**Kick-off: paint-stripping robot for ships' sides**

A firm that rents surface-preparation equipment to ship repair yards needs a magnetic crawler robot that strips paint from hulls with ultra-high-pressure water, so that nobody has to work a hand lance from staging. Crews change weekly, and units get dragged, knocked and put away wet. We will build 100 a year.

**Work**
- Drives on upright steel, in lanes up, down and level, and turns on the spot.
- Carries 150 kg, mostly the hoses that hang from it.
- Strips a lane at least 270 mm wide and travels at 9 m/min or more.
- Follows hulls that bulge to a 5 m radius, and crosses weld beads 3 mm high.
- On wet paint (friction 0.6) it has twice the grip that a loaded climb needs, nose up or nose down.
- Collects its water and paint.

**Equipment already in the yards**
- Pump: 2,800 bar, up to 55 L/min. The hose ends in a 60 degree coned nipple with an M26 x 1.5 gland nut.
- Vacuum plant: up to 0.5 bar, on a 2.5 inch cam-and-groove hose coupler (A-A-59326).
- Supply: 48 V DC, 1,200 W continuous.
- The pump's dump valve stays shut only while a 24 V loop is closed. The jets must stop if the robot comes off the steel.
- Two fall arresters on deck, with EN 362 hooks. They may stop the loaded robot at 3 g. It may need inspection afterwards, but it must not come apart.

**Limits**
- At most 1,300 mm wide, to pass the dock gates, and 125 kg, so that four people can lift it.
- IP65, in salt water and paint slurry.
- Bearings last 1,500 working hours. Whatever wears sooner is changed in the yard with hand tools.

**Design reasoning**

**What the wall asks**

I set myself a mass budget of 95 kg, but the groups add up to about 114 kg, so I size with that. With 150 kg of hose, 264 kg pulls down the wall with 2.59 kN. On 360 mm tyres each side needs 1.295 kN x 0.18 m = 233 N m to lift it. I estimate 64 N m for rolling losses and 60 more while a wheel of the cleaning head mounts a weld. That makes 297 N m for a steady climb and 357 at worst.

Sixteen 0.35 mm nozzles pass about 48 L/min at 2,800 bar. The water leaves at 750 m/s, so the recoil is 0.8 kg/s x 750 = 600 N. A relief valve holds the vacuum to 0.45 bar. Over a 380 mm circle that still pulls 5.1 kN, and I want this force to go into the hull at the head, not through the drive.

**Staying on a round hull**

The head sits in the middle, with a drive module on either side at 420 mm. One rigid frame would be simpler. But its wheels would stand 297 and 543 mm from the middle, and on a 5 m radius the hull falls away 21 mm more under the outer ones. The outer tyres would hang in the air, and the magnets, midway between the tyres, would work at a gap of 17 mm instead of 8.5. So each module hangs on a cross shaft through a gimbal, with 6 degrees of roll and 4 of pitch each way. The hull asks for asin(420/5,000) = 4.8 degrees of roll.

The head cannot be fixed to the frame either. On that hull it must rise about 17 mm, and the nozzles stand only 20 mm off the steel. It floats on two 16 mm rods, 9 mm down and 24 up, and tilts 4 degrees. Two springs of 14.4 N/mm, squeezed 31 mm, press it down with 890 N, and with 630 N at full drop, still above the recoil. Four twin-wheel castors on two rocking bogies carry (5.1 + 0.9 - 0.6)/4 = 1.35 kN each, or 1.6 on a 5 m hull with the jets off, against a rating of 200 kg. They run outside the brush, clear of the slurry.

**Grip, and turning on the spot**

Under each main axle hangs a row of five neodymium blocks, 160 x 145 x 35 mm. I estimate its pull at 6.7 kN. A smaller row under each front wheel set gives about 2.9 kN. The blocks are potted in welded stainless cans, because neodymium rusts in sea water. The main can clears flat steel by 7 mm once the tyres have given 3.5.

With fixed front tyres, a turn on the spot would drag them sideways: 2 x 2.9 kN x 0.6 x 0.37 m = 1.3 kN m, plus 1.0 for the main tyres. The drives' rated 2 x 1.94 kN x 0.42 m is only 1.6. So the front wheels are omnidirectional and idle, each with two rows of eight polyurethane rollers, and 1.0 kN m is left to overcome.

**Getting the torque into 152 mm**

A 750 W servo motor is 155 mm long and the side plates leave 152 between them, so it cannot lie across. It lies lengthwise under the hood, on a right-angle 100:1 reducer. A 20:66 gear pair makes 330:1 in all. That gives 9.1 rpm, or 10.3 m/min. The reducer's 110 N m sets the limit: 110 x 3.3, less losses, is 350 N m at the axle. Two 6007 bearings carry the axle, and the one next to the gear sees under 7 kN at the rated torque, with both tyres loaded alike, against a static rating of about 10. Each wheel is held by an expansion sleeve rated 450 N m. A spring brake in the motor closes when power fails.

**Water that must not rub**

The jets lean 4 degrees and turn the spray bar with 600 N x sin 4° x 0.0845 m = 3.5 N m. A 5 mm packing round the 7 mm stem, pressed at 280 MPa, would drag with 5.4 N m even at a friction of 0.05, and the bar would never start. So the stem turns in a carbide bush on a 0.015 mm film of water. It leaks a few litres a minute, which leave by drains. Three angular contact bearings in tandem take the stem's thrust: 38.2 mm² x 280 MPa, less the recoil, is 10.1 kN.

Cap, spindle and bar are of 420 stainless, hardened to 48 HRC. The bar's cross holes are the worst place: I estimate 1,100 MPa against a yield of 1,300. Their edges must be rounded, and all three pieces autofrettaged at 5,000 bar and proved at 4,200.

**Making a hundred**

At 100 a year I keep to processes with little tooling. Side plates, walls, hoods and magnet cans are laser cut, and bent where needed. Gimbals, rockers, yoke, gear case and control box are milled from 6061, with deep pockets drawn to the cutter's radius. Rims, shroud and brush collar are spun, which asks for round shapes with rounded corners. Tyres are vulcanised onto their rims, in a left and a right hand because of the chevrons. The Y-piece that joins the two suction branches has three meeting passages, and is investment cast. Motors, reducers, bearings, bushes, castors, magnets, nozzles, seals and hose fittings are bought.

**Cables and hoses**

A sealed box in front of the centre beam holds two servo drives, fuses and the controller board. A power and an encoder cable leave each side, are clamped on the cross shaft, and enter the module through a grommet near the hinge, where they flex least. The pump loop runs through the board's relays and a vacuum switch on the shroud, and one of the relays is held by an inductive switch that hangs from the shroud's rim, outside the brush. So the jets run only while the head is sucked onto something, and that is steel. Two slings take the hoses' weight to the cross shafts on a climb, and a whip check holds the pressure hose.

**Together and apart again**

The frame comes first: shafts bonded and screwed into the beam, then box and guides. The head is built up and slid under the guides, and rods, springs and caps close it in. Each module is built up without its hood, slid onto its shaft and held by one screw, reached through a window in the outer side plate. Lid, hoods and anchor eyes go on last.

Rollers come out after eight screws and a ring; for a wheel's inner row, the wheel comes off first, by one nut. The swivel's cap comes off with six screws, and the spindle then lifts out once the bar is unscrewed.

**Check against the brief**

- Lane: met in width. The outermost nozzle runs at 152 mm, so 304 mm. Whether it strips clean at full speed is to be tested.
- Speed: met, 10.3 m/min.
- Climb with 150 kg: to be tested. I calculate 297 of 350 N m for a steady climb, but 357 at a weld, which takes the drive's starting torque for a moment. The losses are estimates.
- Turning on the spot: to be tested. On a wall with the full load, the side that drives uphill needs 233 N m for the weight, 64 for rolling and 218 for the tyres' scrub. That makes about 515, over the rated 350, though within the 560 that the drive gives for a start, and leaves little. A quarter turn is 0.66 m, or 4 s, so the drive must give its starting torque that long. Whether the reducer stands 110 x 515/350 = 162 N m for those seconds is to be checked, as the next size does not fit beside the gears.
- Hoses: met for the fittings. The swivel's cap has the M26 x 1.5 port with a 60 degree seat, the outlet has the 2.5 inch adapter. The jets and the swivel's leak take about 50 of the 55 L/min by estimate, but the leak rises steeply with the bush's play, so the flow is to be measured.
- Grip: to be tested. The climb pulls 2 x 297/0.18 = 3.3 kN on 13.4 kN of magnet. The weight's moment adds or takes 1.2 kN, and on a 5 m hull the head's springs take 0.7 off the main tyres. So each magnet must pull at least (2 x 3.3/0.6 + 1.2 + 0.7)/2 = 6.5 kN, and I estimate 6.7. Nose down that leaves 13.4 - 1.9 = 11.5 kN, and 0.6 x 11.5/3.3 is a factor of 2.1; nose up it is 2.5. The 6.7 kN is for 16 mm plate: thinner plate, or tyres standing on a weld, give less, and I have yet to calculate how much. Blocks 100 mm long would pull 4.6 kN and give only 1.4 nose down. A smaller gap would help, but I need it for welds, and there is no room for wider or higher blocks. So they are 145 mm long, which costs mass, rolling loss and scrub.
- 5 m radius: met, 4.8 of 6 degrees and 17 of 24 mm.
- 3 mm welds: to be tested. On that radius the main can sinks 1.5 mm, so 2.5 mm remains over the weld, and 1.8 at the can's rear end, which tilts down as the tyres give. The can's ends stand out of the tyres' circle, so it strikes a step of more than 6 mm before the tyres can lift it. A roller that meets a weld sideways strains its wheel's spider hard. That stress must be worked out before release, and the 8 mm spider made thicker if it is too high.
- Level lanes: to be tested. The slings go slack, and 1,470 N of hose twists the head on its rods and tilt screws. Nose down they go slack too, and the head's load from the hoses is not calculated yet.
- Fall: to be tested. 264 kg at 3 g is 7.8 kN. On one eye alone that is a little over its working load of 750 kg, which has a factor of 4. I estimate 210 MPa at one frame screw against a yield of 240, so the frame, the eyes and the hooks are inspected after a fall. With all 7.8 kN on one eye, the cross shaft sees about 177 x 7.8/6 = 230 MPa; the side plate's stress at that screw must be worked out for this case before release, and the 4 mm plate made thicker if it is too high.
- Power: to be tested. 2 x 350 N m x 0.95 rad/s is 667 W, or about 950 W at 70 % efficiency. Board and brakes add about 40 W and 50 m of tether loses about 120, which leaves little of the 1,200. Starting takes 32 A for a moment, about 1.5 kW. Whether the yards' supply bears that is still to be asked of the buyer.
- Width: met, 1,172 mm over the front axle ends.
- Mass: about 114 kg by estimate, under 125 but over my own budget. To be weighed.
- Bearing life: about 2,000 hours estimated for the swivel, the hardest case. To be tested.
- Jets stop off the steel: to be tested. The vacuum switch opens the loop when the suction collapses, but alone it could stick unseen. So the inductive switch, 10 mm over the hull, senses the steel itself and breaks the same loop. The board frees the jets only if it has seen both open before the robot goes onto the hull.
- 2,800 bar, IP65, salt water and water recovery: to be tested. For cap, spindle and bar, the fatigue life under pressure cycles in salt water must first be calculated.
- Hand-tool service: met for rollers, brush and nozzles. The swivel's pressure seal lies behind a pressed-in lip seal, so changing it in the yard is to be tested. So are tyres and castors: an outer wheel comes off by its sleeve's six screws, an inner one only once its module is off its shaft.

The reducer's 162 N m, the stresses in the omni wheels' spiders and at the frame screw, and the fatigue life of cap, spindle and bar must be settled before the model that follows is released.

design.py (build123d, millimetres) builds the pieces and their assembly, and ends with product, the parts list, where each made piece names the folder of its shop programs. Part 1 of 5:

FILE: design.py
"""Magnetic hull-stripping crawler. The hull is the floor; x runs across, y forward, and the origin lies under the swivel."""
import math
from collections import defaultdict

from build123d import *


# ---------------------------------------------------------------- axes
MODULE_X = 420  # middle of each drive module, and its roll axis
AXLE_Y, TYRE_D, TYRE_W, TYRE_IN = -155, 360, 68, 89  # TYRE_IN: inner face of a wheel, from the module's middle
AXLE_Z = TYRE_D / 2
SHAFT_Y, SHAFT_Z = 70, 180  # cross shaft, the pitch axis
FRONT_Y, OMNI_D, OMNI_X = 215, 200, 118
FRONT_Z = OMNI_D / 2
TILT_Z = 127
ROLL, PITCH, ROCK, TILT, SWAY = 6, 4, 3, 4, 3  # degrees each way; SWAY: of the head's bogies
DROP, LIFT = 9, 24  # travel of the head; a hull of 4 m radius lifts it 21.5

# ---------------------------------------------------------------- threads and fits
COARSE = {3: 0.5, 4: 0.7, 5: 0.8, 6: 1, 8: 1.25, 10: 1.5, 12: 1.75}
CLEAR = {3: 3.4, 4: 4.5, 5: 5.5, 6: 6.6, 8: 9, 10: 11}
CLINCH_HOLE = {5: 6.4, 6: 8.7}
FINE = 1.5  # pitch of the inlet's and the glands' threads
LEAD = 0.5  # lead-in chamfer
SLIP, RUN, SEAT = 0.03, 0.05, 0.01  # off a shaft that slips or runs; on one that carries a bearing
N7 = 0.02  # off an aluminium bore that grips a bearing or a pin
# The plain bushes are of PPS with glass and PTFE, which takes up 0.02 % of water and bears 80 MPa.
PLAY, BUSH_PLAY = 0.1, 0.05  # off a shaft that runs in one; on its bore, which is E10 once pressed in


def ring(radius, count, start=0):
    return [polar(radius, start + k * 360 / count) for k in range(count)]


def polar(radius, angle, about=(0, 0)):
    return about[0] + radius * math.cos(math.radians(angle)), about[1] + radius * math.sin(math.radians(angle))


def grid(x, y, about=(0, 0)):
    return [(about[0] + i * x, about[1] + k * y) for i, k in ((-1, -1), (1, -1), (1, 1), (-1, 1))]


def tan(angle):
    return math.tan(math.radians(angle))


def inset(points, depth):
    """The open line that runs at this depth to the right of the given one."""
    points = [Vector(*p) for p in points]
    normals = [(b - a).normalized().cross(Vector(0, 0, 1)) for a, b in zip(points, points[1:])]
    moved = [p + (m + n) * (depth / (1 + m.dot(n))) for p, m, n in zip(points, normals[:1] + normals, normals + normals[-1:])]
    return [(p.X, p.Y) for p in moved]


def stepped(z, *steps, bore=False):
    """A turned contour (r, z) from z upward. A step is (diameter, end) or, for a cone, (diameter, end, diameter there). Each free corner gets the lead-in."""
    points, way = [], 1 if bore else -1
    for k, (d, end, *cone) in enumerate(steps):
        last = cone[0] if cone else d
        before = steps[k - 1][2 if len(steps[k - 1]) > 2 else 0] if k else None
        after = steps[k + 1][0] if k + 1 < len(steps) else None
        opens = [not cone and d > 0 and (other is None or (other - d) * way > 2 * LEAD) for other in (before, after)]
        points += [(d / 2 + way * LEAD, z), (d / 2, z + LEAD)] if opens[0] else [(d / 2, z)]
        points += [(last / 2, end - LEAD), (last / 2 + way * LEAD, end)] if opens[1] else [(last / 2, end)]
        z = end
    return [p for k, p in enumerate(points) if not k or p != points[k - 1]]


# ---------------------------------------------------------------- module frame and hood, as (y, z) seen from the right
HALF, PLATE_T = 80, 4  # half the module's width; side plate
INNER = HALF - PLATE_T
HOOD = [(-333, 130), (-333, 290), (-210, 370), (177, 370), (253, 328), (253, 240)]
HOOD_T, HOOD_R, SKIN_R, BEVEL, WEB = 1.5, 1.5, 3, 30, 19
SKIN_W = 2 * (INNER - BEVEL - 1.1)  # leaves a vee for the weld
HOOD_SCREWS = [(-30, 329), (110, 329), (212, 268)]
PLATE_LOWER = [(223, 232), (310, 232), (310, 76), (120, 76), (84, 117), (-14, 117), (-70, 60.5), (-238, 60.5)]  # lower edge
NOSE_WINDOW = ((216, 172), 126, 72)  # middle, length, height
WALL_T, REAR_WALL_Y, FRONT_WALL_Y, NOSE_WALL_Y = 10, 10, 130, 300
# Windows: x and z of the middle, width, height. A module's thrust, 3.6 kN in a fall, bends the rear wall with 95 MPa, or the front wall with 135.
REAR_WALL = dict(low=118, high=220, screws=(140, 164, 188, 212), windows=[(side * 42, 178, 24, 56) for side in (-1, 1)])
FRONT_WALL = dict(low=80, high=208, screws=(90, 145, 198), windows=[(side * 34, 126, 32, 48) for side in (-1, 1)])
NOSE_WALL = dict(low=80, high=120, screws=(89, 111), windows=[])
# The tray closes the gimbal's bay to a box. The tyres' scrub in a turn, 500 N m, strains the side plates to 45 MPa; a fall arrested at 3 g to 120, and 210 at one screw.
TRAY, TRAY_T, TRAY_R, TRAY_H, TRAY_TOP = (2 * INNER, FRONT_WALL_Y - REAR_WALL_Y - WALL_T), 2, 2, 23, 141
TRAY_SCREW_X, TRAY_SCREW_Y, TRAY_SCREW_Z = (-60, 0, 60), (-40, 0, 40), 127
WALL_THREAD, BAR_THREAD = 14, 19  # depth of the M6 and M8 holes behind the side plates
BUMPER, BUMPER_D = (283, 215), 28
ANCHOR_ALONG = 40  # down the hood's rear slope
ANCHOR_T, ANCHOR_TOP, ANCHOR_FOOT, ANCHOR_DEEP, ANCHOR_WAIST = 30, 38, 54, 78, 64
ANCHOR_SCREWS, ANCHOR_SLOT, ANCHOR_THREAD = [(-66, -22), (-66, 22)], (80, 30, -54), 24  # screws: depth, and along the slope
ANCHOR_PAD_X, ANCHOR_PAD_L = 52, 64  # end pads, which spread the screws against a fall's moment
EYE_HOLE, SKIN_SCREW_X, SKIN_THREAD = 40, 30, 9
SLOPE = (Vector(0, *HOOD[1]) - Vector(0, *HOOD[2])).normalized()
SLOPE_OUT = Vector(1, 0, 0).cross(-SLOPE)
ANCHOR_SEAT = Vector(0, *HOOD[2]) + SLOPE * ANCHOR_ALONG - SLOPE_OUT * HOOD_T
GROMMET, GROMMET_HOLE = (111, 214), 24
CAP_T, CAP_OUTLINE = 2, [(30, 137), (114, 137), (114, 192), (129, 204), (129, 244), (30, 244)]
CAP_SCREWS = [(41, 147), (103, 147), (41, 234), (103, 234)]

# ---------------------------------------------------------------- wheel drive: 750 W servo, 100 : 1 reducer, 20 : 66 gears
GEAR_M, PINION_TEETH, WHEEL_TEETH, BACKLASH, REDUCTION = 2.5, 20, 66, 0.15, 100
PINION_ANGLE = 55
PINION = polar(GEAR_M * (PINION_TEETH + WHEEL_TEETH) / 2, PINION_ANGLE)  # from the axle
GEAR_BACK, GEAR_W, GEAR_HUB_L, GEAR_HUB_D, GEAR_BORE, GEAR_WEB, GEAR_RIM = -27, 22, 36, 60, 40, 5, 144  # GEAR_BACK: x in the module
GEAR_HOLES, GEAR_HOLE = ring(51, 6, 30), 34
PINION_W, PINION_BORE = 31, 22
AXLE_KEY, AXLE_KEY_DEPTH, GEAR_KEYWAY, PINION_KEYWAY = (32, 12, 8), 5, (12, 23.3), (6, 13.8)  # DIN 6885
AXLE_END, AXLE_D, AXLE_WAIST, WHEEL_SEAT, AXLE_BORE, BEARING_X, SEAL_LAND = 140, 35, (30, 6, 50), 30, 20, 65, 45  # AXLE_WAIST: diameter, from, to
MAIN_BEARING, AXLE_SEAL, CASE_SEAL = (35, 62, 14), (34, 52, 7), (45, 62, 8)  # 6007; DIN 3760
BEARING_END, SEAL_WEB, SEAL_LEAD = BEARING_X + MAIN_BEARING[2], 1, (31.7, 2)  # the seals go on last, over cones; the bearings pass their lands
AXLE_OUTSIDE = stepped(-AXLE_END, (WHEEL_SEAT - SLIP, -TYRE_IN), (SEAL_LEAD[0], SEAL_LEAD[1] - TYRE_IN, AXLE_SEAL[0]), (AXLE_SEAL[0], -BEARING_END - 1),
                       (AXLE_SEAL[0], -BEARING_END, AXLE_D + SEAT), (AXLE_D + SEAT, GEAR_BACK - GEAR_HUB_L), (GEAR_BORE - SLIP, GEAR_BACK), (SEAL_LAND, GEAR_BACK + 12),
                       (SEAL_LAND, AXLE_WAIST[1], AXLE_WAIST[0]), (AXLE_WAIST[0], AXLE_WAIST[2]), (AXLE_WAIST[0], BEARING_X - 4, GEAR_BORE), (GEAR_BORE, BEARING_X),
                       (AXLE_D + SEAT, BEARING_END), (AXLE_D + SEAT, BEARING_END + 1, AXLE_SEAL[0]),
                       (AXLE_SEAL[0], TYRE_IN - SEAL_LEAD[1]), (AXLE_SEAL[0], TYRE_IN, SEAL_LEAD[0]), (WHEEL_SEAT - SLIP, AXLE_END))
AXLE_INSIDE = stepped(-AXLE_END, (AXLE_BORE, AXLE_END), bore=True)
AXLE_KEY_X = GEAR_BACK - GEAR_HUB_L / 2
GASKET_T = 1
HOUSING_D, HOUSING_PILOT, HOUSING_SCREWS, HOUSING_FLANGE = 96, 70, ring(41, 4, 45), INNER - BEARING_X - GASKET_T
HOUSING_L = MAIN_BEARING[2] + SEAL_WEB + AXLE_SEAL[2] + LEAD
HOUSING_OUTSIDE = stepped(0, (HOUSING_D, HOUSING_FLANGE), (HOUSING_PILOT - 0.3, HOUSING_L))
HOUSING_INSIDE = stepped(0, (MAIN_BEARING[1] - N7, MAIN_BEARING[2]), (47, MAIN_BEARING[2] + SEAL_WEB, 47), (AXLE_SEAL[1], HOUSING_L), bore=True)  # a press tube passes the web
CASE_FACE, CASE_FLOOR, CASE_WALL, CASE_R, CASE_LOBE, CASE_BOSS, CASE_BLEND = -18, 8, 4.5, 88, 45, 6.5, 11
CASE_RECESS, CASE_RECESS_R, SEAL_BOSS_R, REDUCER_LAND_R = 4, 84, 37, 62
CASE_H = CASE_FACE + INNER - GASKET_T
CASE_SCREWS = [polar(CASE_R + 6, a) for a in (130, 183, 240, 300, 342)] + [polar(CASE_LOBE + 6, a, PINION) for a in (5, 60, 120)]
CASE_DOWELS, DOWEL = [polar(CASE_R + 6, a) for a in (156, 321)], (6, 16)
DOWEL_DEPTH = DOWEL[1] - PLATE_T - GASKET_T
DOWEL_SLOT = (DOWEL[0] + 1, DOWEL[0] + SLIP)  # length, width: one dowel places the side plate, the other, in this slot, only clocks it
GREASE_ANGLES, GREASE_Z = (200, 222), 37  # nipple and relief valve, over the teeth; the case holds 250 g of lithium EP grease, NLGI 00
REDUCER, REDUCER_PILOT, REDUCER_SCREWS, REDUCER_L = 90, 60, ring(37.5, 4, 45), 150
REDUCER_SEAL, REDUCER_GROOVE = (85, 1.5), (2, 1.15)  # an O-ring round the reducer's pilot and screws: bore, cord; width, depth
MOTOR, MOTOR_L, MOTOR_PILOT, MOTOR_SHAFT, MOTOR_FLANGE, MOTOR_SCREWS = 80, 155, 70, 19, 8, ring(45, 4, 45)  # 80 mm servo flange
POWER_PLUG, ENCODER_PLUG, PLUG_OUT = 50, 140, 58  # along the motor, and out from its axis

# ---------------------------------------------------------------- main wheel
RIM_D, RIM_T, RIM_R, RIM_HOLE, TYRE_LIP = 338, 4, 8, 50, 326  # TYRE_LIP: the rubber follows the rim round its corner, down to this diameter
CHEVRONS, CHEVRON_SWEEP, GROOVE_W, GROOVE_DEEP, GROOVE_DRAFT, SHOULDER = 40, 24, 5, 4.5, 30, 3
HUB_SCREWS, HUB_FLANGE, HUB_L, SLEEVE = ring(58, 8), 8, 50, (WHEEL_SEAT, 55, 24)
HUB_OUTSIDE = stepped(0, (RIM_HOLE - 0.2, RIM_T), (134, RIM_T + HUB_FLANGE), (86, HUB_L))  # the sleeve strains the boss to 145 MPa
HUB_INSIDE = stepped(0, (WHEEL_SEAT, HUB_L - SLEEVE[2]), (SLEEVE[1], HUB_L), bore=True)
HUB_RECESS = (51, 79, 19)  # behind the rim: inside, outside, depth

# ---------------------------------------------------------------- magnets
# On 16 mm plate a main unit pulls 6.7 kN: a rated climb needs a friction of 0.24 nose up and 0.29 nose down. A front unit pulls 2.9 kN, and 2.0 with its wheels
# on a weld of 3: more than the 1.7 kN with which the stalled drive and the head's springs lift it.
# The front one lies within its wheel's circle, so that the wheel lifts it over a step; the main one's ends stand out, and clear a step of 6.
# The robot is driven off the steel over a wooden ramp of 4 degrees at most, or winched off by its anchor eyes.
AIR_GAP, POLES, POLE_W, BRIDGE_W = 8.5, 3, 40, 20
WHEEL_SAG = 3.5  # on steel the main tyres and rims give this much, so their magnet hangs that much higher
YOKE_W, YOKE_T, GUARD_T, GUARD_R, GUARD_SCREW_X, GUARD_THREAD = POLES * POLE_W + (POLES - 1) * BRIDGE_W, 8, 1, 2, 62, 9
RESIN_UNDER, RESIN_ROUND, RESIN_OVER = 0.5, 1, 2  # under and round the blocks, over the yoke
GUARD_W = YOKE_W + 2 * RESIN_ROUND
MAIN_MAGNET = dict(length=145, height=35, gap=AIR_GAP + WHEEL_SAG, bolts=grid(40, 35))
FRONT_MAGNET = dict(length=70, height=30, gap=AIR_GAP, bolts=[(-22, 0), (22, 0)])
BAR, THICK_WASHER, GAP_WASHERS = 20, (8.4, 21, 4), 2  # under each bar; without the upper one, and with bolts M8x30, the gap is 4 wider. Over the bar it would lift their heads into the gear case
MAIN_BACK, FRONT_BACK = (unit["gap"] + unit["height"] + YOKE_T for unit in (MAIN_MAGNET, FRONT_MAGNET))
BAR_Z, POST = MAIN_BACK + GAP_WASHERS * THICK_WASHER[2] + BAR / 2, (60, 20)

# ---------------------------------------------------------------- gimbal and cross shaft
# A fall with the rated load, arrested at 3 g on the splayed wires, bends the journal with 118 MPa and the shaft with 150; 6 kN on one wire with 160 and 177.
# The square spigot fills the beam's end: its 1800 N m load the epoxy with 12 MPa, or, without it, each of the eight side screws with 9 kN.
SHAFT_D, SPIGOT, SPIGOT_D, JOURNAL_D, SHAFT_FILLET, SHAFT_BORE, SHAFT_START, TANG = 52, 49.7, 64, 45, 1.2, 34, 165, 22  # SPIGOT, SPIGOT_D: across its flats and its corners
PITCH_BUSH, ROLL_BUSH = (JOURNAL_D, 50, 25, 58, 2), (20, 23, 11.5, 30, 1.5)  # bore, outside, length, flange, its thickness
GIMBAL_W, GIMBAL_R, GIMBAL_ARM = 56, 32, 32
GIMBAL_L = FRONT_WALL_Y - REAR_WALL_Y - WALL_T - 2 * ROLL_BUSH[4] - 0.2
TRUNNION_L, TRUNNION_DEPTH, TRUNNION_BORE, STOP_ARM, PEG, PEG_DEPTH = 32, 20, 10, 38, (10, 28), 12
TRUNNION_OUTSIDE = stepped(0, (ROLL_BUSH[0] - SLIP, TRUNNION_DEPTH - 1), (ROLL_BUSH[0] - SLIP, TRUNNION_DEPTH, ROLL_BUSH[0] - PLAY), (ROLL_BUSH[0] - PLAY, TRUNNION_L))
TRUNNION_INSIDE = stepped(0, (TRUNNION_BORE, TRUNNION_L), bore=True)
PEGS = [(side * STOP_ARM, 0) for side in (-1, 1)]
LEVER_T, LEVER_R, LEVER_END, TANG_PLAY, TANG_CORNER = 14, 29, 15, 0.1, 3.2
LEVER_HOLE, BUFFER = PEG[0] + round(2 * STOP_ARM * tan(PITCH), 1), (PEG[0], 22, 10)  # bore, outside, length
JOURNAL_START = MODULE_X - GIMBAL_W / 2 - PITCH_BUSH[4] - 0.1 - SHAFT_START
TANG_START = JOURNAL_START + GIMBAL_W + 2 * PITCH_BUSH[4] + 0.2
SHAFT_L = TANG_START + LEVER_T - 0.2
BEAM_HALF, BEAM, BEAM_WALL, SHAFT_BOLTS, SHAFT_BOLT_ROW = 222, 60, 5, (176, 210), 14  # SHAFT_BOLT_ROW: over and under the middle of the beam's sides
SPIGOT_L = BEAM_HALF - SHAFT_START
SHAFT_OUTSIDE = stepped(0, (SPIGOT_D, SPIGOT_L), (SHAFT_D - 0.1, JOURNAL_START), (JOURNAL_D - PLAY, SHAFT_L))
SHAFT_BORE_DEPTH, END_THREAD = 215, 16
WINDOW = (SHAFT_D + 2, round(2 * HALF * tan(ROLL) + SHAFT_D / math.cos(math.radians(ROLL)), 1))  # its ends are the roll stops

# ---------------------------------------------------------------- front wheel set
ROCKER_BUSH, ROCKER_H, ROCKER_ARM, ROCKER_HALF, ROCKER_BLEND = (16, 18, 17, 24, 1), 32, 30, 66, 8
PIN_SPAN = NOSE_WALL_Y - FRONT_WALL_Y - WALL_T
ROCKER_L = PIN_SPAN - 2 * ROCKER_BUSH[4] - 0.4
PIN_END, PIN_THREAD = 26, 18
PIN_OUTSIDE = stepped(-PIN_SPAN / 2 - PIN_END, (12, -PIN_SPAN / 2), (ROCKER_BUSH[0] - PLAY, PIN_SPAN / 2), (12, PIN_SPAN / 2 + PIN_END))
OMNI_BEARING, OMNI_HUB_W, OMNI_HUB_D, OMNI_FLANGE, OMNI_SCREWS = (17, 35, 10), 60, 45, 22, ring(29, 4)  # 6003
STUB_SEAT, STUB_DEPTH, STUB_COLLAR, STUB_THREAD, STUB_BORE = 20, 28, 22, 18, (10, 75)
STUB_PIN, STUB_PIN_AT = (4, ROCKER_ARM), 21  # a dowel, ISO 2338, this far from the collar, keeps the stub axle in the rocker
STUB_END = OMNI_X + OMNI_HUB_W / 2 - ROCKER_HALF
STUB_OUTSIDE = stepped(-STUB_DEPTH, (STUB_SEAT - SLIP, 0), (STUB_COLLAR, STUB_END - OMNI_HUB_W), (OMNI_BEARING[0] - 0.01, STUB_END - 0.5), (12, STUB_END + STUB_THREAD))
OMNI_SPACER = (OMNI_BEARING[0] + 0.1, STUB_COLLAR, OMNI_HUB_W - 2 * OMNI_BEARING[2])  # bore, outside, length
NOTCH_W, NOTCH_TOP = STUB_COLLAR + 0.8, round(FRONT_Z + HALF * tan(ROCK) + STUB_COLLAR / 2 + 0.05, 1)  # its top is the rocker's stop
OMNI_OUTSIDE = stepped(-OMNI_HUB_W / 2, (OMNI_HUB_D - 0.06, -OMNI_FLANGE / 2), (70, OMNI_FLANGE / 2), (OMNI_HUB_D - 0.06, OMNI_HUB_W / 2))
OMNI_INSIDE = stepped(-OMNI_HUB_W / 2, (OMNI_BEARING[1] - N7, OMNI_BEARING[2] - OMNI_HUB_W / 2), (31, OMNI_HUB_W / 2 - OMNI_BEARING[2]), (OMNI_BEARING[1] - N7, OMNI_HUB_W / 2), bore=True)
ROLLERS, ROLLER_D, ROLLER_L, ROLLER_BORE, ROLLER_PIN = 8, 30, 48, 6.2, (6, 60)
ROLLER_AT, ROLLER_PHASE = (OMNI_D - ROLLER_D) / 2, 90 / ROLLERS  # a quarter pitch: the second row, turned over, fills the gaps
ROLLER_END_R = math.sqrt((OMNI_D / 2) ** 2 - (ROLLER_L / 2) ** 2) - ROLLER_AT
SPIDER_R, SPIDER_T, RETAINER_T, SPIDER_FLOOR, PIN_SLOT = 96.5, 8, 4, 68, (63, 6.1)
SPIDER_HOLES, SPIDER_HOLE = ring(50, ROLLERS, ROLLER_PHASE), 26
RETAINER_BORE, FINGER_SCREWS = 126, ring(83, ROLLERS, ROLLER_PHASE + 180 / ROLLERS)  # a screw in each finger, between the ends of two pins

# ---------------------------------------------------------------- centre frame
BEAM_TOP = SHAFT_Z + BEAM / 2
BRACKET_SCREWS = [(side * x, SHAFT_Y) for side in (-1, 1) for x in (15, 45, 75)]  # the outer two, in front of the guides
EYE_OFFSET = 18.2  # from the beam's middle: the next wall keeps an eye's nut from turning
WHIP_EYE, SLING_X = (152, SHAFT_Y + EYE_OFFSET), sum(SHAFT_BOLTS) / 2  # SLING_X: swivel eyes in the cross shafts, which carry the hoses' weight
CRUSH_SLEEVE, CRUSH_HOLE = (CLEAR[8], 14, BEAM - BEAM_WALL), 14.5  # bore, outside, length
# In a level lane the slings go slack, and the hoses' 1470 N hang sideways on the coupler. Its 573 N m bend the hardened rods with 380 MPa and press their bushes with 20.
# These then drag with 1.2 kN, against the 2.0 kN that the springs and the least vacuum leave over the jets' recoil.
ROD_X, ROD_Y, ROD_D, ROD_BUSH = 72, 17, 16, (16, 18, 17, 24, 1)
BRACKET_T, BRACKET_H, BRACKET_BOSS, BRACKET_NOTCH, BRACKET_FRONT = 20, 30, 24, 57, 96
YOKE_TOP, YOKE_IN, YOKE_SIDE, YOKE_TOE, YOKE_BOW, YOKE_BOW_H, YOKE_BUSH = 143, 46.2, 37.6, 36, (52, 64), 20, (16, 18, 12, 24, 1)
# The two springs press 890 N (630 to 1580 over the travel): more than the jets' 600 N and the head's 190 N overhead.
SPRING_D, SPRING_WIRE, SPRING_COILS, SPRING_FREE, SPRING_L = 32, 4.5, 12, 131, 100
GUIDE_D, GUIDE_FLOOR, GUIDE_THREAD, GUIDE_CAP_HEAD, GUIDE_CAP_FLATS = 40, 16, (36, 12), 6, 36  # its two bushes span 148
GUIDE_LOW = YOKE_TOP + LIFT + ROD_BUSH[4]  # the lower bush's flange is the upper stop
ROD_FOOT, ROD_THREAD, ROD_COLLAR = YOKE_TOP - 8, 16, (GUIDE_LOW + GUIDE_FLOOR + DROP, 30, 5)  # collar: underside, diameter, height; it is the lower stop
SPRING_Z = ROD_COLLAR[0] + ROD_COLLAR[2]
GUIDE_TOP = SPRING_Z + SPRING_L + GUIDE_THREAD[1]
GUIDE_OUTSIDE = stepped(GUIDE_LOW, (GUIDE_D, BEAM_TOP - 4), (45, BEAM_TOP), (GUIDE_D - SLIP, GUIDE_TOP))
GUIDE_SEAT = stepped(GUIDE_LOW, (ROD_BUSH[1], GUIDE_TOP), bore=True)
GUIDE_BORE, GUIDE_DEEP, GUIDE_TAPPED, GUIDE_CORE = SPRING_D + 1, GUIDE_TOP - GUIDE_LOW - GUIDE_FLOOR, GUIDE_THREAD[1] + 2.5, GUIDE_THREAD[1] + 5
GUIDE_CAP_OUTSIDE = stepped(-GUIDE_THREAD[1], (GUIDE_THREAD[0], 0), (GUIDE_D, GUIDE_CAP_HEAD))
GUIDE_CAP_INSIDE, GUIDE_CAP_RELIEF = stepped(-GUIDE_THREAD[1], (ROD_BUSH[1], GUIDE_CAP_HEAD), bore=True), (33.7, -3, 0)
ROD_FLATS = (13, GUIDE_TOP + GUIDE_CAP_HEAD + ROD_BUSH[4] + DROP, 8)  # for a spanner: across, from, length
ROD_OUTSIDE = stepped(ROD_FOOT - ROD_THREAD, (10, ROD_FOOT), (ROD_D - PLAY, ROD_COLLAR[0]), (ROD_COLLAR[1], SPRING_Z), (ROD_D - PLAY, sum(ROD_FLATS[1:])))
ROD_RELIEF = (7.7, ROD_FOOT - 3, ROD_FOOT)
CLAMP_X, CLAMP_W, CLAMP_R, CLAMP_ANGLE, CLAMP_LOBE, CLAMP_SLIT, CLAMP_SCREW = 238, 28, 31, 30, (78, 22), 1.5, 71
POWER_D, ENCODER_D, SENSOR_D, TETHER_D = 11, 8, 6, 13
CLAMP_CABLES = ((45, POWER_D), (59, ENCODER_D))

# ---------------------------------------------------------------- control box
BOX, BOX_R, BOX_WALL, BOX_FLOOR, BOX_FLANGE, BOX_Z = (214, 170, 89), 12, 4, 10, 10, 165
BOX_Y = SHAFT_Y + BEAM / 2 + BOX[1] / 2
LID, LID_R, LID_T, LID_THREAD = (244, 198), 30, 3, 12
LID_SCREWS = [(x, y) for y in (-91.5, 91.5) for x in (-66, 0, 66)] + [(x, y) for x in (-115, 115) for y in (-66, 0, 66)]
LID_SEAL, LID_SEAL_R, CORD, SEAL_GROOVE = (215, 170), 15, 2.5, (3.4, 1.9)
BOX_BOLTS, BOX_THREAD, BOX_RIB, BOX_RIB_TOP = [(x, z) for x in (-93, 93) for z in (11, 32)], 14, (32, 21), 44
TOW_EYE_Z, TOW_BOSS, TOW_THREAD = 16, (44, 14), 20
GLAND_Z, GLANDS = 58, [(side, y) for side in (-1, 1) for y in (21, -12, -45)] + [(-1, 54)]
GLAND_KINDS = ["Encoder", "Power", "Sensor", "Encoder", "Power", "Tether", "Sensor"]
DRIVE, DRIVES, DRIVE_HOLES = (60, 90, 28), [(-38, -31), (38, -31)], (24, 40)
FUSE_BLOCK, FUSE_AT, FUSE_HOLES = (24, 56, 30), (86, -31), [(0, -23), (0, 23)]
BOARD, BOARD_AT, BOARD_HOLES, STANDOFF = (186, 70, 1.6), (0, 33), [(x, y) for x in (-88, 0, 88) for y in (-30, 30)], 30
PLUGS = {"J1": (74, -28), "J2": (74, 28), "J3": (-44, -28), "J4": (-78, -28), "J5": (62, -28), "J6": (-22, -28), "J7": (-17, 28), "J9": (-86, -12),
         "J10": (47, -28), "J11": (58, 28), "J12": (-52, 28)}  # on the board
FLOOR_HOLES = {4: [p for d in DRIVES for p in grid(*DRIVE_HOLES, d)] + [(FUSE_AT[0] + x, FUSE_AT[1] + y) for x, y in FUSE_HOLES], 3: [(BOARD_AT[0] + x, BOARD_AT[1] + y) for x, y in BOARD_HOLES]}
FLOOR_THREAD = {4: 6.2, 3: 6.8}
FLOOR_POCKETS, FLOOR_POCKET_DEEP = [(0, -34, 152, 56), (-44, 47, 70, 58), (44, 47, 70, 58)], 6  # middle and size

# ---------------------------------------------------------------- cleaning head
SHROUD_TOP, SHROUD_T, SHROUD_R, SHROUD_H, SHROUD_RIM, SHROUD_BEND = 110, 4, 200, 17, 246, 6
RIM_TOP, RIM_BOLT_R = SHROUD_TOP - SHROUD_H, 218
RIM_BOLTS = [p for p in ring(RIM_BOLT_R, 12) if abs(p[0]) > 1]  # the bogies stand in the two gaps
PAN_SCREWS = [polar(182, 90 + side * angle) for side in (-1, 1) for angle in (81, 115, 124)]  # they plug the fixing points for a camera or a lamp
SWITCH_AT = polar(180, 139)  # the vacuum switch, behind the collar and out of the jets' way
# The steel switch hangs from the rim, outside the brush, with its face 10 over the hull. Bulges, welds and paint make that 4 to 14; it closes surely up to 16, and is open from 30.
SWITCH_BLOCK, SWITCH_SCREW_X, STEEL_SWITCH = (56, 28, 40), (-21, 21), (18, 24, 36)  # STEEL_SWITCH: thread, its length in the block, from the block to the face
VALVE_AT, VALVE_THREAD = (85, 125), 32  # the relief valve, which keeps the vacuum to 0.45 bar
# Two ribs under the pan carry the vacuum and the springs to the collar's flange, over the bogies' bolts: the swivel sags 1.2, and the pan has 60 MPa.
RIB_X, RIB_T, RIB_SCREW_Y = 40, 10, (56, 110, 164)
RIB_HALF = [(80, 77), (165, 84), (168, RIM_TOP - SHROUD_T), (186, RIM_TOP - SHROUD_T), (184, SHROUD_TOP - SHROUD_T)]  # as (y, z)
RIB_SCREWS = [p for y in RIB_SCREW_Y for p in grid(RIB_X, y)]
YOKE_LOW = round(SHROUD_TOP + YOKE_TOE * tan(TILT), 1)  # its toes are the tilt stops
COLLAR_T, COLLAR_R, COLLAR_RIM, COLLAR_LOW, COLLAR_HOLE, COLLAR_BEND = 3, 181, 240, 20, 349, 3  # it backs the brush against the vacuum
COLLAR_UNDER = RIM_TOP - SHROUD_T - COLLAR_T
# The brush is 7 longer than it stands, and a hull of 4 m radius falls away 3 under it. The air that carries the water off comes in through it.
BRUSH_T, BRUSH_BACK, BRUSH_FLARE = 6, (28, 42), 12
# 0.4 bar inside the brush pulls 4.5 kN. Two bogies share it evenly among four castors, 1.2 to 1.4 kN each, on any hull and over a weld.
# Set askew, they meet a weld one castor at a time: a bead of 3 takes 650 N, which press the edges of the pivot's bushes with 22 MPa, against 13 on smooth plate.
BOGIE_Y, BOGIE_Z, BOGIE_SKEW, BOGIE_W, BOGIE_HUB, CASTOR_X = 223, 57, -5, 24, (26, 44), 112  # BOGIE_HUB: diameter, length
CASTOR_D, CASTOR_W, CASTOR_WEB, CASTOR_TRAIL, CASTOR_H, CASTOR_HEAD, CASTOR_STEM = 50, 16, 10, 14, 68, (46, 7), 10
BOGIE_BUSH, CLEVIS_T, CLEVIS_EAR, CLEVIS_BOLT_X, CLEVIS_END, CLEVIS_THREAD = (16, 18, 17, 24, 1), 12, (30, 10), 54, 11, 32
CLEVIS_GAP, CLEVIS_LOW = BOGIE_HUB[1] + 2 * BOGIE_BUSH[4] + 0.4, BOGIE_Z - CLEVIS_EAR[0] / 2
CLEVIS_EAR_Y, CLEVIS_HALF = (CLEVIS_GAP + CLEVIS_EAR[1]) / 2, CLEVIS_GAP / 2 + CLEVIS_EAR[1]
BOGIE_PIN_OUTSIDE = stepped(-CLEVIS_HALF, (BOGIE_BUSH[0] - PLAY, CLEVIS_HALF + 4))  # it stands out, to be drawn by
BOGIE_BACK = round(COLLAR_UNDER - CLEVIS_T - (CLEVIS_BOLT_X + CLEVIS_END) * tan(SWAY), 1)  # it stops at the clevis's ends
BOGIE_END, BOGIE_END_TOP = CASTOR_X + 14, CASTOR_H + CASTOR_STEM + 1
BOGIE_HALF = [(20, CLEVIS_LOW), (69, 53), (86, CASTOR_H), (BOGIE_END, CASTOR_H), (BOGIE_END, BOGIE_END_TOP), (84, BOGIE_END_TOP), (70, BOGIE_BACK)]
CLEVIS_BOLTS = grid(CLEVIS_BOLT_X, BOGIE_Y)
WYE_Y, WYE_Z, WYE_ANGLE, PORT_REACH = -194, 245, 37, 241
PORTS = [polar(PORT_REACH, 90 + side * WYE_ANGLE, (0, WYE_Y)) for side in (1, -1)]
PORT_D, PORT_WALL, PORT_TOP = 60, 3, 160
HOSE_D, HOSE_LOW, HOSE_BEND, HOSE_RIB, HOSE_RIBS, HOSE_CUFF = 65, 122, 80, 2.2, 15, 26
WYE_R, WYE_BORE, WYE_SHOULDER, WYE_BRANCH, BRANCH_BORE, WYE_FILLET, WYE_END = 36.5, 64, 97, 135, 52, 2, 44  # the outlet is 2.5 inch pipe size
ADAPTER_D, ADAPTER_BORE, ADAPTER_START, ADAPTER_END, ADAPTER_SOCKET = 75.8, 56, 56, 106, (86, 30)  # 2.5 inch cam-and-groove adapter, A-A-59326; socket: diameter, start
ADAPTER_GROOVE = (64.6, 11, 24)  # root, the cams' radius, from the face
WYE_FEET, WYE_FOOT_D, WYE_FOOT_Z, WYE_THREAD = [(-38, 52), (38, 52), (0, 14)], 18, 195, 12
STAND_T, STAND_R, STAND_W, STAND_SCREWS = 6, 9, 130, [(x, -78) for x in (-53, 0, 53)]  # 123 MPa with the hoses' weight across it
STAND_BACK = 8.5 + STAND_R - BOGIE_Y  # its bend begins at the clevis bolts' flanges
STAND = [(-238, RIM_TOP + STAND_T), (STAND_BACK, RIM_TOP + STAND_T), (STAND_BACK, WYE_FOOT_Z), (-120, WYE_FOOT_Z), (-102, SHROUD_TOP + STAND_T), (-68, SHROUD_TOP + STAND_T)]  # as (y, z)

# ---------------------------------------------------------------- swivel and spray bar, for 3000 bar; heights from the hull
# Cap, spindle and bar are of 420, hardened and twice tempered at 250 C, below its brittle range: 48 HRC, yield 1300 MPa. 2800 bar strain the bores to 300 MPa
# and the bar's cross holes to 1100. So the bores are gun-drilled and honed, polished by abrasive flow, which rounds the holes' edges, and each piece is autofrettaged and proved.
WATER_BAR, PROOF_BAR, AUTOFRETTAGE_BAR, WATER_HRC, WATER_TEMPER = 2800, 4200, 5000, 48, 250
SWIVEL_D, SWIVEL_WAIST, SWIVEL_PILOT, SWIVEL_FOOT, SWIVEL_HEAD, SWIVEL_TOP, CAP_FLANGE, INLET_TOP = 94, 65, 50, 146, 238, 256, 10, 320
# The water thrusts the stem with 10.1 kN. Three 7304 in tandem carry it for 2000 hours at 2500 rpm; a fourth, opposed and sprung, steadies the stem.
SWIVEL_BEARING, TANDEM, BEARING_LOW, SPINDLE_COLLAR, SWIVEL_SEAL, WAVE_WASHER = (20, 52, 15), 3, 138, (27, 10), (18, 35, 7), (43.5, 51.6, 0.6, 2.4)
TANDEM_TOP = BEARING_LOW + TANDEM * SWIVEL_BEARING[2]
BEARING_HIGH = TANDEM_TOP + SPINDLE_COLLAR[1]
SWIVEL_LOW, SLEEVE_LOW, CAP_UNDER = SHROUD_TOP - SHROUD_T, BEARING_HIGH + SWIVEL_BEARING[2] + WAVE_WASHER[3], 236
SWIVEL_OUTSIDE = stepped(SWIVEL_LOW, (SWIVEL_PILOT - 0.2, SHROUD_TOP), (SWIVEL_D, SWIVEL_FOOT), (SWIVEL_WAIST, SWIVEL_HEAD - 14), (SWIVEL_WAIST, SWIVEL_HEAD, SWIVEL_D), (SWIVEL_D, SWIVEL_TOP))
SWIVEL_INSIDE = stepped(SWIVEL_LOW, (SWIVEL_SEAL[1], SWIVEL_LOW + 2 * SWIVEL_SEAL[2]), (30, BEARING_LOW - 2), (40, BEARING_LOW), (SWIVEL_BEARING[1], SWIVEL_TOP), bore=True)
SWIVEL_FLAT, SWIVEL_FRONT, FOOT_SCREWS, TOP_SCREWS = YOKE_IN - YOKE_BUSH[4] - 0.2, 37, ring(36, 4, 45), ring(41, 6, 30)  # the front flat passes the beam
PIVOT_L, PIVOT_SEAT, PIVOT_THREAD = 50, 10, 32  # each tilt screw's shoulder stands in a bored seat, which takes the bending off its thread; threadlocker seals this
WATER_D, WEEP_D, SEAT_ANGLE, CONE_MOUTH = 3.5, 2.5, 60, 7  # every water joint seals on a cut cone, and has a weep hole
# In the cap, from below: a lip seal over the bearings, a room with six drains, the gland, and on it the gap bush, in its back-up ring and pressure seal.
# Nothing rubs under pressure: the stem turns on a film of water in the carbide bush, 0.015 thick, which passes about 2 L/min and drags with under 0.01 N m.
LEAK_ROOM, DRAIN_D, DRAIN_Z, GLAND_THREAD, GLAND_STEP = (28, 263), 5, 260, 20, 277
GAP_BUSH, STEM_PLAY, PRESSURE_SEAL, BACKUP_L = (7, 11, 16), 0.03, (11, 15, 5), 4  # bore, outside, length; the pressure seal stands still
SEAL_TOP, POCKET_D, POCKET_TOP, GLAND_TAPPED = GLAND_STEP + BACKUP_L + PRESSURE_SEAL[2], GAP_BUSH[1] + 1, GLAND_STEP + GAP_BUSH[2] + 1, GLAND_STEP - 2.5
POCKET_R = 1.5  # rounds the roof of the gap bush's pocket, which stands under the full pressure
CAP_OUTSIDE = stepped(CAP_UNDER, (SWIVEL_BEARING[1] - RUN, SWIVEL_TOP), (SWIVEL_D, SWIVEL_TOP + CAP_FLANGE), (40, INLET_TOP))
CAP_ROOM = stepped(CAP_UNDER, (SWIVEL_SEAL[1], CAP_UNDER + SWIVEL_SEAL[2]), LEAK_ROOM, bore=True)[:-2] + [(LEAK_ROOM[0] / 2, LEAK_ROOM[1])]
INLET_THREAD, INLET_TAPPED, INLET_SEAT, NIPPLE_D = 26, 15, 18, 14  # M26 x 1.5 gland port for a 3000 bar hose nipple M14 x 1.5 left with its collar
GLAND_L, GLAND_NOSE, GLAND_SLOT = 19, (18, 3), (3, 2)  # its nose bottoms on the cap's step, and takes 39 kN from the gap bush and the back-up ring
GLAND_OUTSIDE = stepped(-GLAND_L, (GLAND_THREAD, -GLAND_NOSE[1]), (GLAND_NOSE[0], 0, GLAND_NOSE[0]))
GLAND_INSIDE = stepped(-GLAND_L, (GAP_BUSH[0] + 0.5, 0), bore=True)[:-2] + [(GAP_BUSH[0] / 2 + 0.25, 0)]
BACKUP_OUTSIDE, BACKUP_INSIDE = [[(d / 2, 0), (d / 2, BACKUP_L)] for d in (PRESSURE_SEAL[1] - SLIP, PRESSURE_SEAL[0])]  # square edges; gaps of 0.015
SLEEVE_OUTSIDE = stepped(SLEEVE_LOW, (SWIVEL_BEARING[1] - RUN, CAP_UNDER))
SLEEVE_INSIDE = stepped(SLEEVE_LOW, (45, CAP_UNDER), bore=True)
BRAKE_MAGNET, BRAKE_Z = (SWIVEL_SEAL[0], 40, 10), 217
BRAKE_PIN, BRAKE_PINS, BRAKE_PIN_DEPTH, SLEEVE_SLOT = (2.5, 8), ring(23, 2), 5, (3, 3.5)  # two pins in the cap keep the sleeve from turning
BAR_L, BAR_D, BAR_W, BAR_BORE, BAR_AXIS, BAR_FLAT, BAR_BACK, BAR_CROWN, BAR_SEAT = 345, 45, 30, 5, 48, 19.5, 14, 21.5, 20
BAR_TOP, BAR_INLET, BAR_TAPPED, BAR_FLOOR = BAR_AXIS + BAR_CROWN, 14, 12, 14.5  # M14 x 1.5
PLUG_D, PLUG_THREAD, PLUG_FLOOR, FEED_D, FEED_OFFSET, FEED_MOUTH = 14, 12.5, 15, 2, 1.3, 5  # a feed that grazes the bore raises the stress less
# 48 L/min recoil with 600 N. Leaning 4 degrees, the jets give 3.5 N m. The bar settles near 2350 rpm, where the flung water takes 1.8, the air 0.7, lip seals and
# bearings 0.7, and the brake 0.3: its 76 W warm the sleeve by 34 K, for they pass through the housing's head to the water-cooled cap and shroud.
NOZZLE_LEAN, NOZZLE_THREAD, NOZZLE_DEPTH, NOZZLE_FLOOR = 4, (10, 1.25), 9, 11
NOZZLES = [(17 + 9 * k) * (-1) ** k for k in range(16)]  # the two arms' tracks interleave


def nose_cone(seat, mouth, wide, narrow):
    """Two points of a seat's cone, which is mouth across at this depth."""
    return [(d / 2, (d - mouth) / 2 / tan(SEAT_ANGLE / 2) - seat) for d in (narrow, wide)]


SPINDLE_NOSE = nose_cone(BAR_FLOOR - BAR_TOP, CONE_MOUTH, 10, 4.6)
SPINDLE_THREAD, SPINDLE_RELIEF, SPINDLE_FLATS = BAR_TOP - BAR_TAPPED + 2.5, (11.7, BAR_TOP + 1, BAR_TOP + 4), (13, 77, 95)  # flats: for a spanner; across, from, to
SPINDLE_OUTSIDE = SPINDLE_NOSE + stepped(SPINDLE_NOSE[1][1], (10, SPINDLE_THREAD, 10), (BAR_INLET, SPINDLE_RELIEF[2]), (16, 97), (16, 101, SWIVEL_SEAL[0]), (SWIVEL_SEAL[0], BEARING_LOW - 2),
                                         (SWIVEL_BEARING[0] + SEAT, TANDEM_TOP), (SPINDLE_COLLAR[0], BEARING_HIGH), (SWIVEL_BEARING[0] + SEAT, BRAKE_Z), (SWIVEL_SEAL[0], 246),
                                         (SWIVEL_SEAL[0], 254, 12), (12, 255, 12), (GAP_BUSH[0] - STEM_PLAY, POCKET_TOP - 1))[1:]

ABOVE, BELOW = (Align.CENTER, Align.CENTER, Align.MIN), (Align.CENTER, Align.CENTER, Align.MAX)
RIGHT, AHEAD, UP = Vector(1, 0, 0), Vector(0, 1, 0), Vector(0, 0, 1)


# ================================================================ features
def at(point, z=UP, x=None):
    return Plane(origin=point, x_dir=x, z_dir=z).location


def level(points, height, z=UP):
    return [at((x, y, height), z) for x, y in points]


def tap_drill(d, pitch=None):
    return round(d - (pitch or COARSE[d]), 1)


def drill_depth(d, depth, pitch=None):
    return depth + 1.6 * (pitch or COARSE[d])


def turned(outside, inside=None):
    """The half section between two contours, to be revolved about z."""
    with BuildSketch(Plane.XZ) as section:
        Polygon(*outside, *(inside[::-1] if inside else [(0, outside[-1][1]), (0, outside[0][1])]), align=None)
    return section.sketch


def annulus(inside, outside, about=(0, 0)):
    with BuildSketch() as band:
        with Locations(about):
            Circle(outside / 2)
            Circle(inside / 2, mode=Mode.SUBTRACT)
    return band.sketch


def relief(d, low, high):
    return turned([(d / 2 + 4, low), (d / 2 + 4, high)], [(d / 2, low), (d / 2, high)])


class Drilled(BasePartObject):
    """A blind hole that ends in the drill's point."""

    def __init__(self, d, depth):
        super().__init__(Solid.revolve(turned([(0, -depth - 0.3 * d), (d / 2, -depth), (d / 2, 0)], [(0, 0)]).face(), 360, Axis.Z), mode=Mode.SUBTRACT)


class Tapped(BasePartObject):
    """A blind thread, with the drilled hole below it."""

    def __init__(self, d, depth, pitch=None):
        core, deep = tap_drill(d, pitch), drill_depth(d, depth, pitch)
        contour = [(0, -deep - 0.3 * core), (core / 2, -deep), (core / 2, -depth), (d / 2, -depth), (d / 2, 0)]
        super().__init__(Solid.revolve(turned(contour, [(0, 0)]).face(), 360, Axis.Z), mode=Mode.SUBTRACT)


def corners(builder, points):
    return [v for v in builder.vertices() if any(math.dist((v.X, v.Y), p) < 0.01 for p in points)]


def turns(points):
    """The angle through which a line turns right at each of its inner corners."""
    ways = [math.degrees(math.atan2(b[1] - a[1], b[0] - a[0])) for a, b in zip(points, points[1:])]
    return [(p - q + 180) % 360 - 180 for p, q in zip(ways, ways[1:])]


def strip(points, thickness, radius):
    """The section of a bent strip whose upper face follows the points."""
    under = inset(points, thickness)
    with BuildSketch() as section:
        Polygon(*under, *points[::-1], align=None)
        for top, low, turn in zip(points[1:], under[1:], turns(points)):
            fillet(corners(section, [low if turn > 0 else top]), radius)
            fillet(corners(section, [top if turn > 0 else low]), radius + thickness)
    return section.sketch


def flange(start, end, angle, length, lead, trail, thickness, radius):
    """A flange bent up from the edge start-end of a flat that lies to its right; its tip is longer by lead and trail."""
    a, b = Vector(*start), Vector(*end)
    along = (b - a).normalized()
    out, hinge = UP.cross(along), Axis(a + UP * (thickness + radius), along)
    knee = Solid.revolve(Face(Wire.make_polygon([a, b, b + UP * thickness, a + UP * thickness])), angle, hinge)
    leg = Solid.extrude(Face(Wire.make_polygon([a, b, b + out * length + along * trail, a + out * length - along * lead])), UP * thickness)
    return [knee, leg.rotate(hinge, angle)]


def teeth(count):
    """Involute spur teeth of 20 degrees, one of them on +x."""
    pitch_r = GEAR_M * count / 2
    base, tip, root = pitch_r * math.cos(math.radians(20)), pitch_r + GEAR_M, pitch_r - 1.25 * GEAR_M
    involute = lambda r: math.sqrt(max((r / base) ** 2 - 1, 0)) - math.acos(min(base / r, 1))
    half = lambda r: math.degrees((math.pi * GEAR_M / 2 - BACKLASH) / (2 * pitch_r) + involute(pitch_r) - involute(r))
    radii = [root + (tip - root) * k / 6 for k in range(7)]
    with BuildLine() as tooth:
        Spline(*[polar(r, -half(r)) for r in radii])
        ThreePointArc(polar(tip, -half(tip)), (tip, 0), polar(tip, half(tip)))
        Spline(*[polar(r, half(r)) for r in radii[::-1]])
        ThreePointArc(polar(root, half(root)), polar(root, 180 / count), polar(root, 360 / count - half(root)))
    return Face(Wire([edge.rotate(Axis.Z, k * 360 / count) for k in range(count) for edge in tooth.edges()]))


# ================================================================ module frame
def from_axle(points):
    return [(AXLE_Y + y, AXLE_Z + z) for y, z in points]


PLATE_M6 = from_axle(CASE_SCREWS + HOUSING_SCREWS)
WALL_SCREWS = [(y, z) for y, wall in ((REAR_WALL_Y, REAR_WALL), (FRONT_WALL_Y, FRONT_WALL), (NOSE_WALL_Y, NOSE_WALL)) for z in wall["screws"]]
TRAY_SCREWS = [(SHAFT_Y + y, TRAY_SCREW_Z) for y in TRAY_SCREW_Y]
ANCHOR_BOLTS = [tuple(ANCHOR_SEAT + SLOPE_OUT * depth + SLOPE * along)[1:] for depth, along in ANCHOR_SCREWS]
BAR_BOLTS = [(AXLE_Y + y, BAR_Z) for y in sorted({y for x, y in MAIN_MAGNET["bolts"]})]
PLACING_DOWEL, CLOCKING_DOWEL = from_axle(CASE_DOWELS)

def side_plate_flat():
    with BuildSketch() as flat:
        Polygon(*PLATE_LOWER[::-1], *inset(HOOD, BEVEL)[::-1], align=None)
        fillet(corners(flat, PLATE_LOWER[1:2] + PLATE_LOWER[3:]), 16)
        fillet(corners(flat, PLATE_LOWER[:1] + PLATE_LOWER[2:3]), 4)
        with Locations((FRONT_Y, NOTCH_TOP - 40)):
            SlotOverall(80, NOTCH_W, rotation=90, mode=Mode.SUBTRACT)
        with Locations((SHAFT_Y, SHAFT_Z)):
            SlotOverall(WINDOW[1], WINDOW[0], rotation=90, mode=Mode.SUBTRACT)
        with Locations(NOSE_WINDOW[0]):
            RectangleRounded(*NOSE_WINDOW[1:], 16, mode=Mode.SUBTRACT)
        for points, d in (([(AXLE_Y, AXLE_Z)], HOUSING_PILOT), ([GROMMET], GROMMET_HOLE), (PLATE_M6 + WALL_SCREWS + TRAY_SCREWS, CLEAR[6]),
                          (ANCHOR_BOLTS + BAR_BOLTS + [BUMPER], CLEAR[8]), (HOOD_SCREWS, CLEAR[5])):
            with Locations(*points):
                Circle(d / 2, mode=Mode.SUBTRACT)
    return flat.sketch


def dowel_slot():
    """It lies along the line between the dowels."""
    line = Vector(*CLOCKING_DOWEL) - Vector(*PLACING_DOWEL)
    with BuildSketch() as slot:
        with Locations(CLOCKING_DOWEL):
            SlotOverall(*DOWEL_SLOT, rotation=math.degrees(math.atan2(line.Y, line.X)))
    return slot.sketch


def make_side_plate():
    with BuildPart() as plate:
        extrude(side_plate_flat(), PLATE_T)
        with Locations(PLACING_DOWEL):
            Hole(DOWEL[0] / 2)
        extrude(dowel_slot(), PLATE_T, mode=Mode.SUBTRACT)
        with Locations(*CAP_SCREWS):
            Hole(4 / 2)  # M4
    return plate.part


def wall_flat(wall):
    with BuildSketch() as flat:
        with Locations((0, (wall["low"] + wall["high"]) / 2)):
            Rectangle(2 * INNER, wall["high"] - wall["low"])
        for x, z, width, height in wall["windows"]:
            with Locations((x, z)):
                RectangleRounded(width, height, 10, mode=Mode.SUBTRACT)
    return flat.sketch


def wall_bores(wall):
    """Height and diameter of the reamed seats: the roll bush's, the rocker pin's."""
    return [(z, d) for z, d in ((SHAFT_Z, ROLL_BUSH[1]), (FRONT_Z, 12.1)) if wall["low"] < z < wall["high"]]


def wall_screws(wall):
    return [at((side * INNER, z, WALL_T / 2), RIGHT * side) for side in (-1, 1) for z in wall["screws"]]


def wall_holes(wall):
    """For the tray's screws."""
    return [(x, TRAY_SCREW_Z) for x in TRAY_SCREW_X if wall is not NOSE_WALL]


def cross_wall(wall):
    with BuildPart() as part:
        extrude(wall_flat(wall), WALL_T)
        for z, d in wall_bores(wall):
            with Locations((0, z)):
                Hole(d / 2)
        for point in wall_holes(wall):
            with Locations(point):
                Hole(CLEAR[6] / 2)
        with Locations(*wall_screws(wall)):
            Tapped(6, WALL_THREAD)
    return part.part


def make_rear_wall():
    return cross_wall(REAR_WALL)


def make_front_wall():
    return cross_wall(FRONT_WALL)


def make_nose_wall():
    return cross_wall(NOSE_WALL)


TRAY_NUTS = [*[at((side * (TRAY[0] / 2 - TRAY_T), y, TRAY_TOP - TRAY_SCREW_Z), RIGHT * -side) for side in (-1, 1) for y in TRAY_SCREW_Y],
             *[at((x, side * (TRAY[1] / 2 - TRAY_T), TRAY_TOP - TRAY_SCREW_Z), AHEAD * -side) for side in (-1, 1) for x in TRAY_SCREW_X]]
TRAY_FLAT = [size - 2 * (TRAY_T + TRAY_R) for size in TRAY]


def tray_floor():
    with BuildSketch() as floor:
        Rectangle(*TRAY_FLAT)
    return floor.sketch


def tray_flanges():
    x, y, gap = TRAY_FLAT[0] / 2, TRAY_FLAT[1] / 2, 0.5
    edges = [((-x, gap - y), (-x, y - gap)), ((x, y - gap), (x, gap - y)), ((gap - x, y), (x - gap, y)), ((x - gap, -y), (gap - x, -y))]
    return [(a, b, 90, TRAY_H - TRAY_T - TRAY_R, 0, 0) for a, b in edges]


def make_floor_tray():
    """It is fitted with its flanges toward the hull, and drains at its corners."""
    with BuildPart() as tray:
        extrude(tray_floor(), TRAY_T)
        for side in tray_flanges():
            add(flange(*side, TRAY_T, TRAY_R))
        with Locations(*TRAY_NUTS):
            Hole(CLINCH_HOLE[6] / 2, TRAY_T)
    return tray.part


BUMPER_OUTSIDE = stepped(-INNER, (BUMPER_D, INNER))


def make_bumper_bar():
    with BuildPart() as bar:
        revolve(turned(BUMPER_OUTSIDE), Axis.Z)
        with Locations(*[at(UP * side * INNER, UP * side) for side in (-1, 1)]):
            Tapped(8, BAR_THREAD)
    return bar.part


ANCHOR_ENDS = [at((side * INNER, *screw), RIGHT * side) for side in (-1, 1) for screw in ANCHOR_SCREWS]
ANCHOR_SKIN = [at((side * SKIN_SCREW_X, 0, 0), AHEAD) for side in (-1, 1)]


def anchor_flat():
    half = [(INNER, -ANCHOR_DEEP), (INNER, -ANCHOR_FOOT), (ANCHOR_WAIST, -ANCHOR_FOOT), (ANCHOR_TOP, 0)]
    with BuildSketch() as flat:
        Polygon(*half, *[(-x, y) for x, y in half[::-1]], align=None)
        fillet(corners(flat, [(side * ANCHOR_WAIST, -ANCHOR_FOOT) for side in (-1, 1)]), 9)
        with Locations((0, ANCHOR_SLOT[2])):
            SlotOverall(*ANCHOR_SLOT[:2], mode=Mode.SUBTRACT)
    return flat.sketch


def anchor_waist():
    with BuildSketch() as waist:
        with Locations((0, -ANCHOR_DEEP / 2)):
            RectangleRounded(2 * ANCHOR_PAD_X, ANCHOR_DEEP + 26, 10)
    return waist.sketch


def make_anchor_block():
    with BuildPart() as block:
        extrude(anchor_flat(), ANCHOR_PAD_L / 2, both=True)
        for side in (-1, 1):
            extrude(Pos(0, 0, side * ANCHOR_T / 2) * anchor_waist(), ANCHOR_PAD_L, dir=UP * side, mode=Mode.SUBTRACT)
        with Locations(at((0, 0, 0), AHEAD)):
            Tapped(12, ANCHOR_THREAD)
        with Locations(*ANCHOR_SKIN):
            Tapped(5, SKIN_THREAD)
        with Locations(*ANCHOR_ENDS):
            Tapped(8, BAR_THREAD)
    return block.part


def window_cap_flat():
    with BuildSketch() as flat:
        Polygon(*CAP_OUTLINE, align=None)
        fillet(flat.vertices(), 10)
        with Locations(*CAP_SCREWS):
            Circle(CLEAR[4] / 2, mode=Mode.SUBTRACT)
    return flat.sketch


def make_window_cap():
    with BuildPart() as cap:
        extrude(window_cap_flat(), CAP_T)
    return cap.part


# ================================================================ hood: a wrapped skin, welded between two bevelled cheeks
SKIN_HOLES = [(0, EYE_HOLE), (-SKIN_SCREW_X, CLEAR[5]), (SKIN_SCREW_X, CLEAR[5])]
CHEEK_SETBACK = (HOOD_R + HOOD_T) * tan(45 / 2)


def make_hood_skin():
    with BuildPart() as skin:
        extrude(Plane.YZ * strip(HOOD, HOOD_T, SKIN_R), SKIN_W / 2, both=True)
        for x, d in SKIN_HOLES:
            with Locations(at(ANCHOR_SEAT + RIGHT * x, SLOPE_OUT)):
                Cylinder(d / 2, 4 * HOOD_T, mode=Mode.SUBTRACT)
    return skin.part


def cheek_web():
    with BuildSketch() as web:
        Polygon(*inset(HOOD, BEVEL + WEB), *inset(HOOD, BEVEL + CHEEK_SETBACK)[::-1], align=None)
        with Locations(*HOOD_SCREWS):
            Circle(CLINCH_HOLE[5] / 2, mode=Mode.SUBTRACT)
    return web.sketch


def cheek_flanges():
    """One bevel for each facet of the hood, mitred at the corners."""
    edge, gap = [Vector(*p) for p in inset(HOOD, BEVEL + CHEEK_SETBACK)], 0.5
    mitres = [0, *[(BEVEL + CHEEK_SETBACK - HOOD_T) * tan(turn / 2) + gap / 2 for turn in turns(HOOD)], 0]
    ends = [(a + (b - a).normalized() * gap, b - (b - a).normalized() * gap) for a, b in zip(edge, edge[1:])]
    return [((a.X, a.Y), (b.X, b.Y), 45, BEVEL * math.sqrt(2) - CHEEK_SETBACK, lead, trail) for (a, b), lead, trail in zip(ends, mitres, mitres[1:])]


def make_left_cheek():
    with BuildPart() as cheek:
        extrude(cheek_web(), HOOD_T)
        for bevel in cheek_flanges():
            add(flange(*bevel, HOOD_T, HOOD_R))
    return cheek.part


def make_right_cheek():
    with BuildPart() as cheek:
        add(make_left_cheek())
        mirror(about=Plane.XY, mode=Mode.REPLACE)
    return cheek.part


# ================================================================ wheel drive
def case_hull(wall):
    """Round the gear wheel and the pinion."""
    spread = math.degrees(math.acos((CASE_R - CASE_LOBE) / math.hypot(*PINION)))
    big, small = CASE_R + wall, CASE_LOBE + wall
    with BuildSketch() as hull:
        with BuildLine():
            main = ThreePointArc(*[polar(big, PINION_ANGLE + a) for a in (spread, 180, -spread)])
            lobe = ThreePointArc(*[polar(small, PINION_ANGLE + a, PINION) for a in (-spread, 0, spread)])
            Line(main @ 1, lobe @ 0)
            Line(lobe @ 1, main @ 0)
        make_face()
    return hull.sketch


def case_outline():
    with BuildSketch() as outline:
        add(case_hull(CASE_WALL))
        with Locations(*CASE_SCREWS, *CASE_DOWELS):
            Circle(CASE_BOSS)
        offset(amount=CASE_BLEND)
        offset(amount=-CASE_BLEND)  # blends the bosses into the wall
    return outline.sketch


def case_recess():
    with BuildSketch() as recess:
        Circle(CASE_RECESS_R)
        Circle(SEAL_BOSS_R, mode=Mode.SUBTRACT)
        with Locations(PINION):
            Circle(REDUCER_LAND_R, mode=Mode.SUBTRACT)
        Rectangle(CASE_RECESS_R, 1.5 * SEAL_BOSS_R, rotation=PINION_ANGLE, align=(Align.MIN, Align.CENTER), mode=Mode.SUBTRACT)
        offset(amount=-CASE_BLEND)
        offset(amount=CASE_BLEND)  # the cutter's corners
    return recess.sketch


def reducer_groove():
    return annulus(sum(REDUCER_SEAL) - REDUCER_GROOVE[0], sum(REDUCER_SEAL) + REDUCER_GROOVE[0], PINION)


CASE_REDUCER_SCREWS = [(PINION[0] + x, PINION[1] + y) for x, y in REDUCER_SCREWS]
CASE_GREASE = [at((*polar(CASE_R + CASE_WALL, angle), GREASE_Z), polar(1, angle), UP) for angle in GREASE_ANGLES]
SINK_D = 13.5  # for an ISO 10642 M6 head
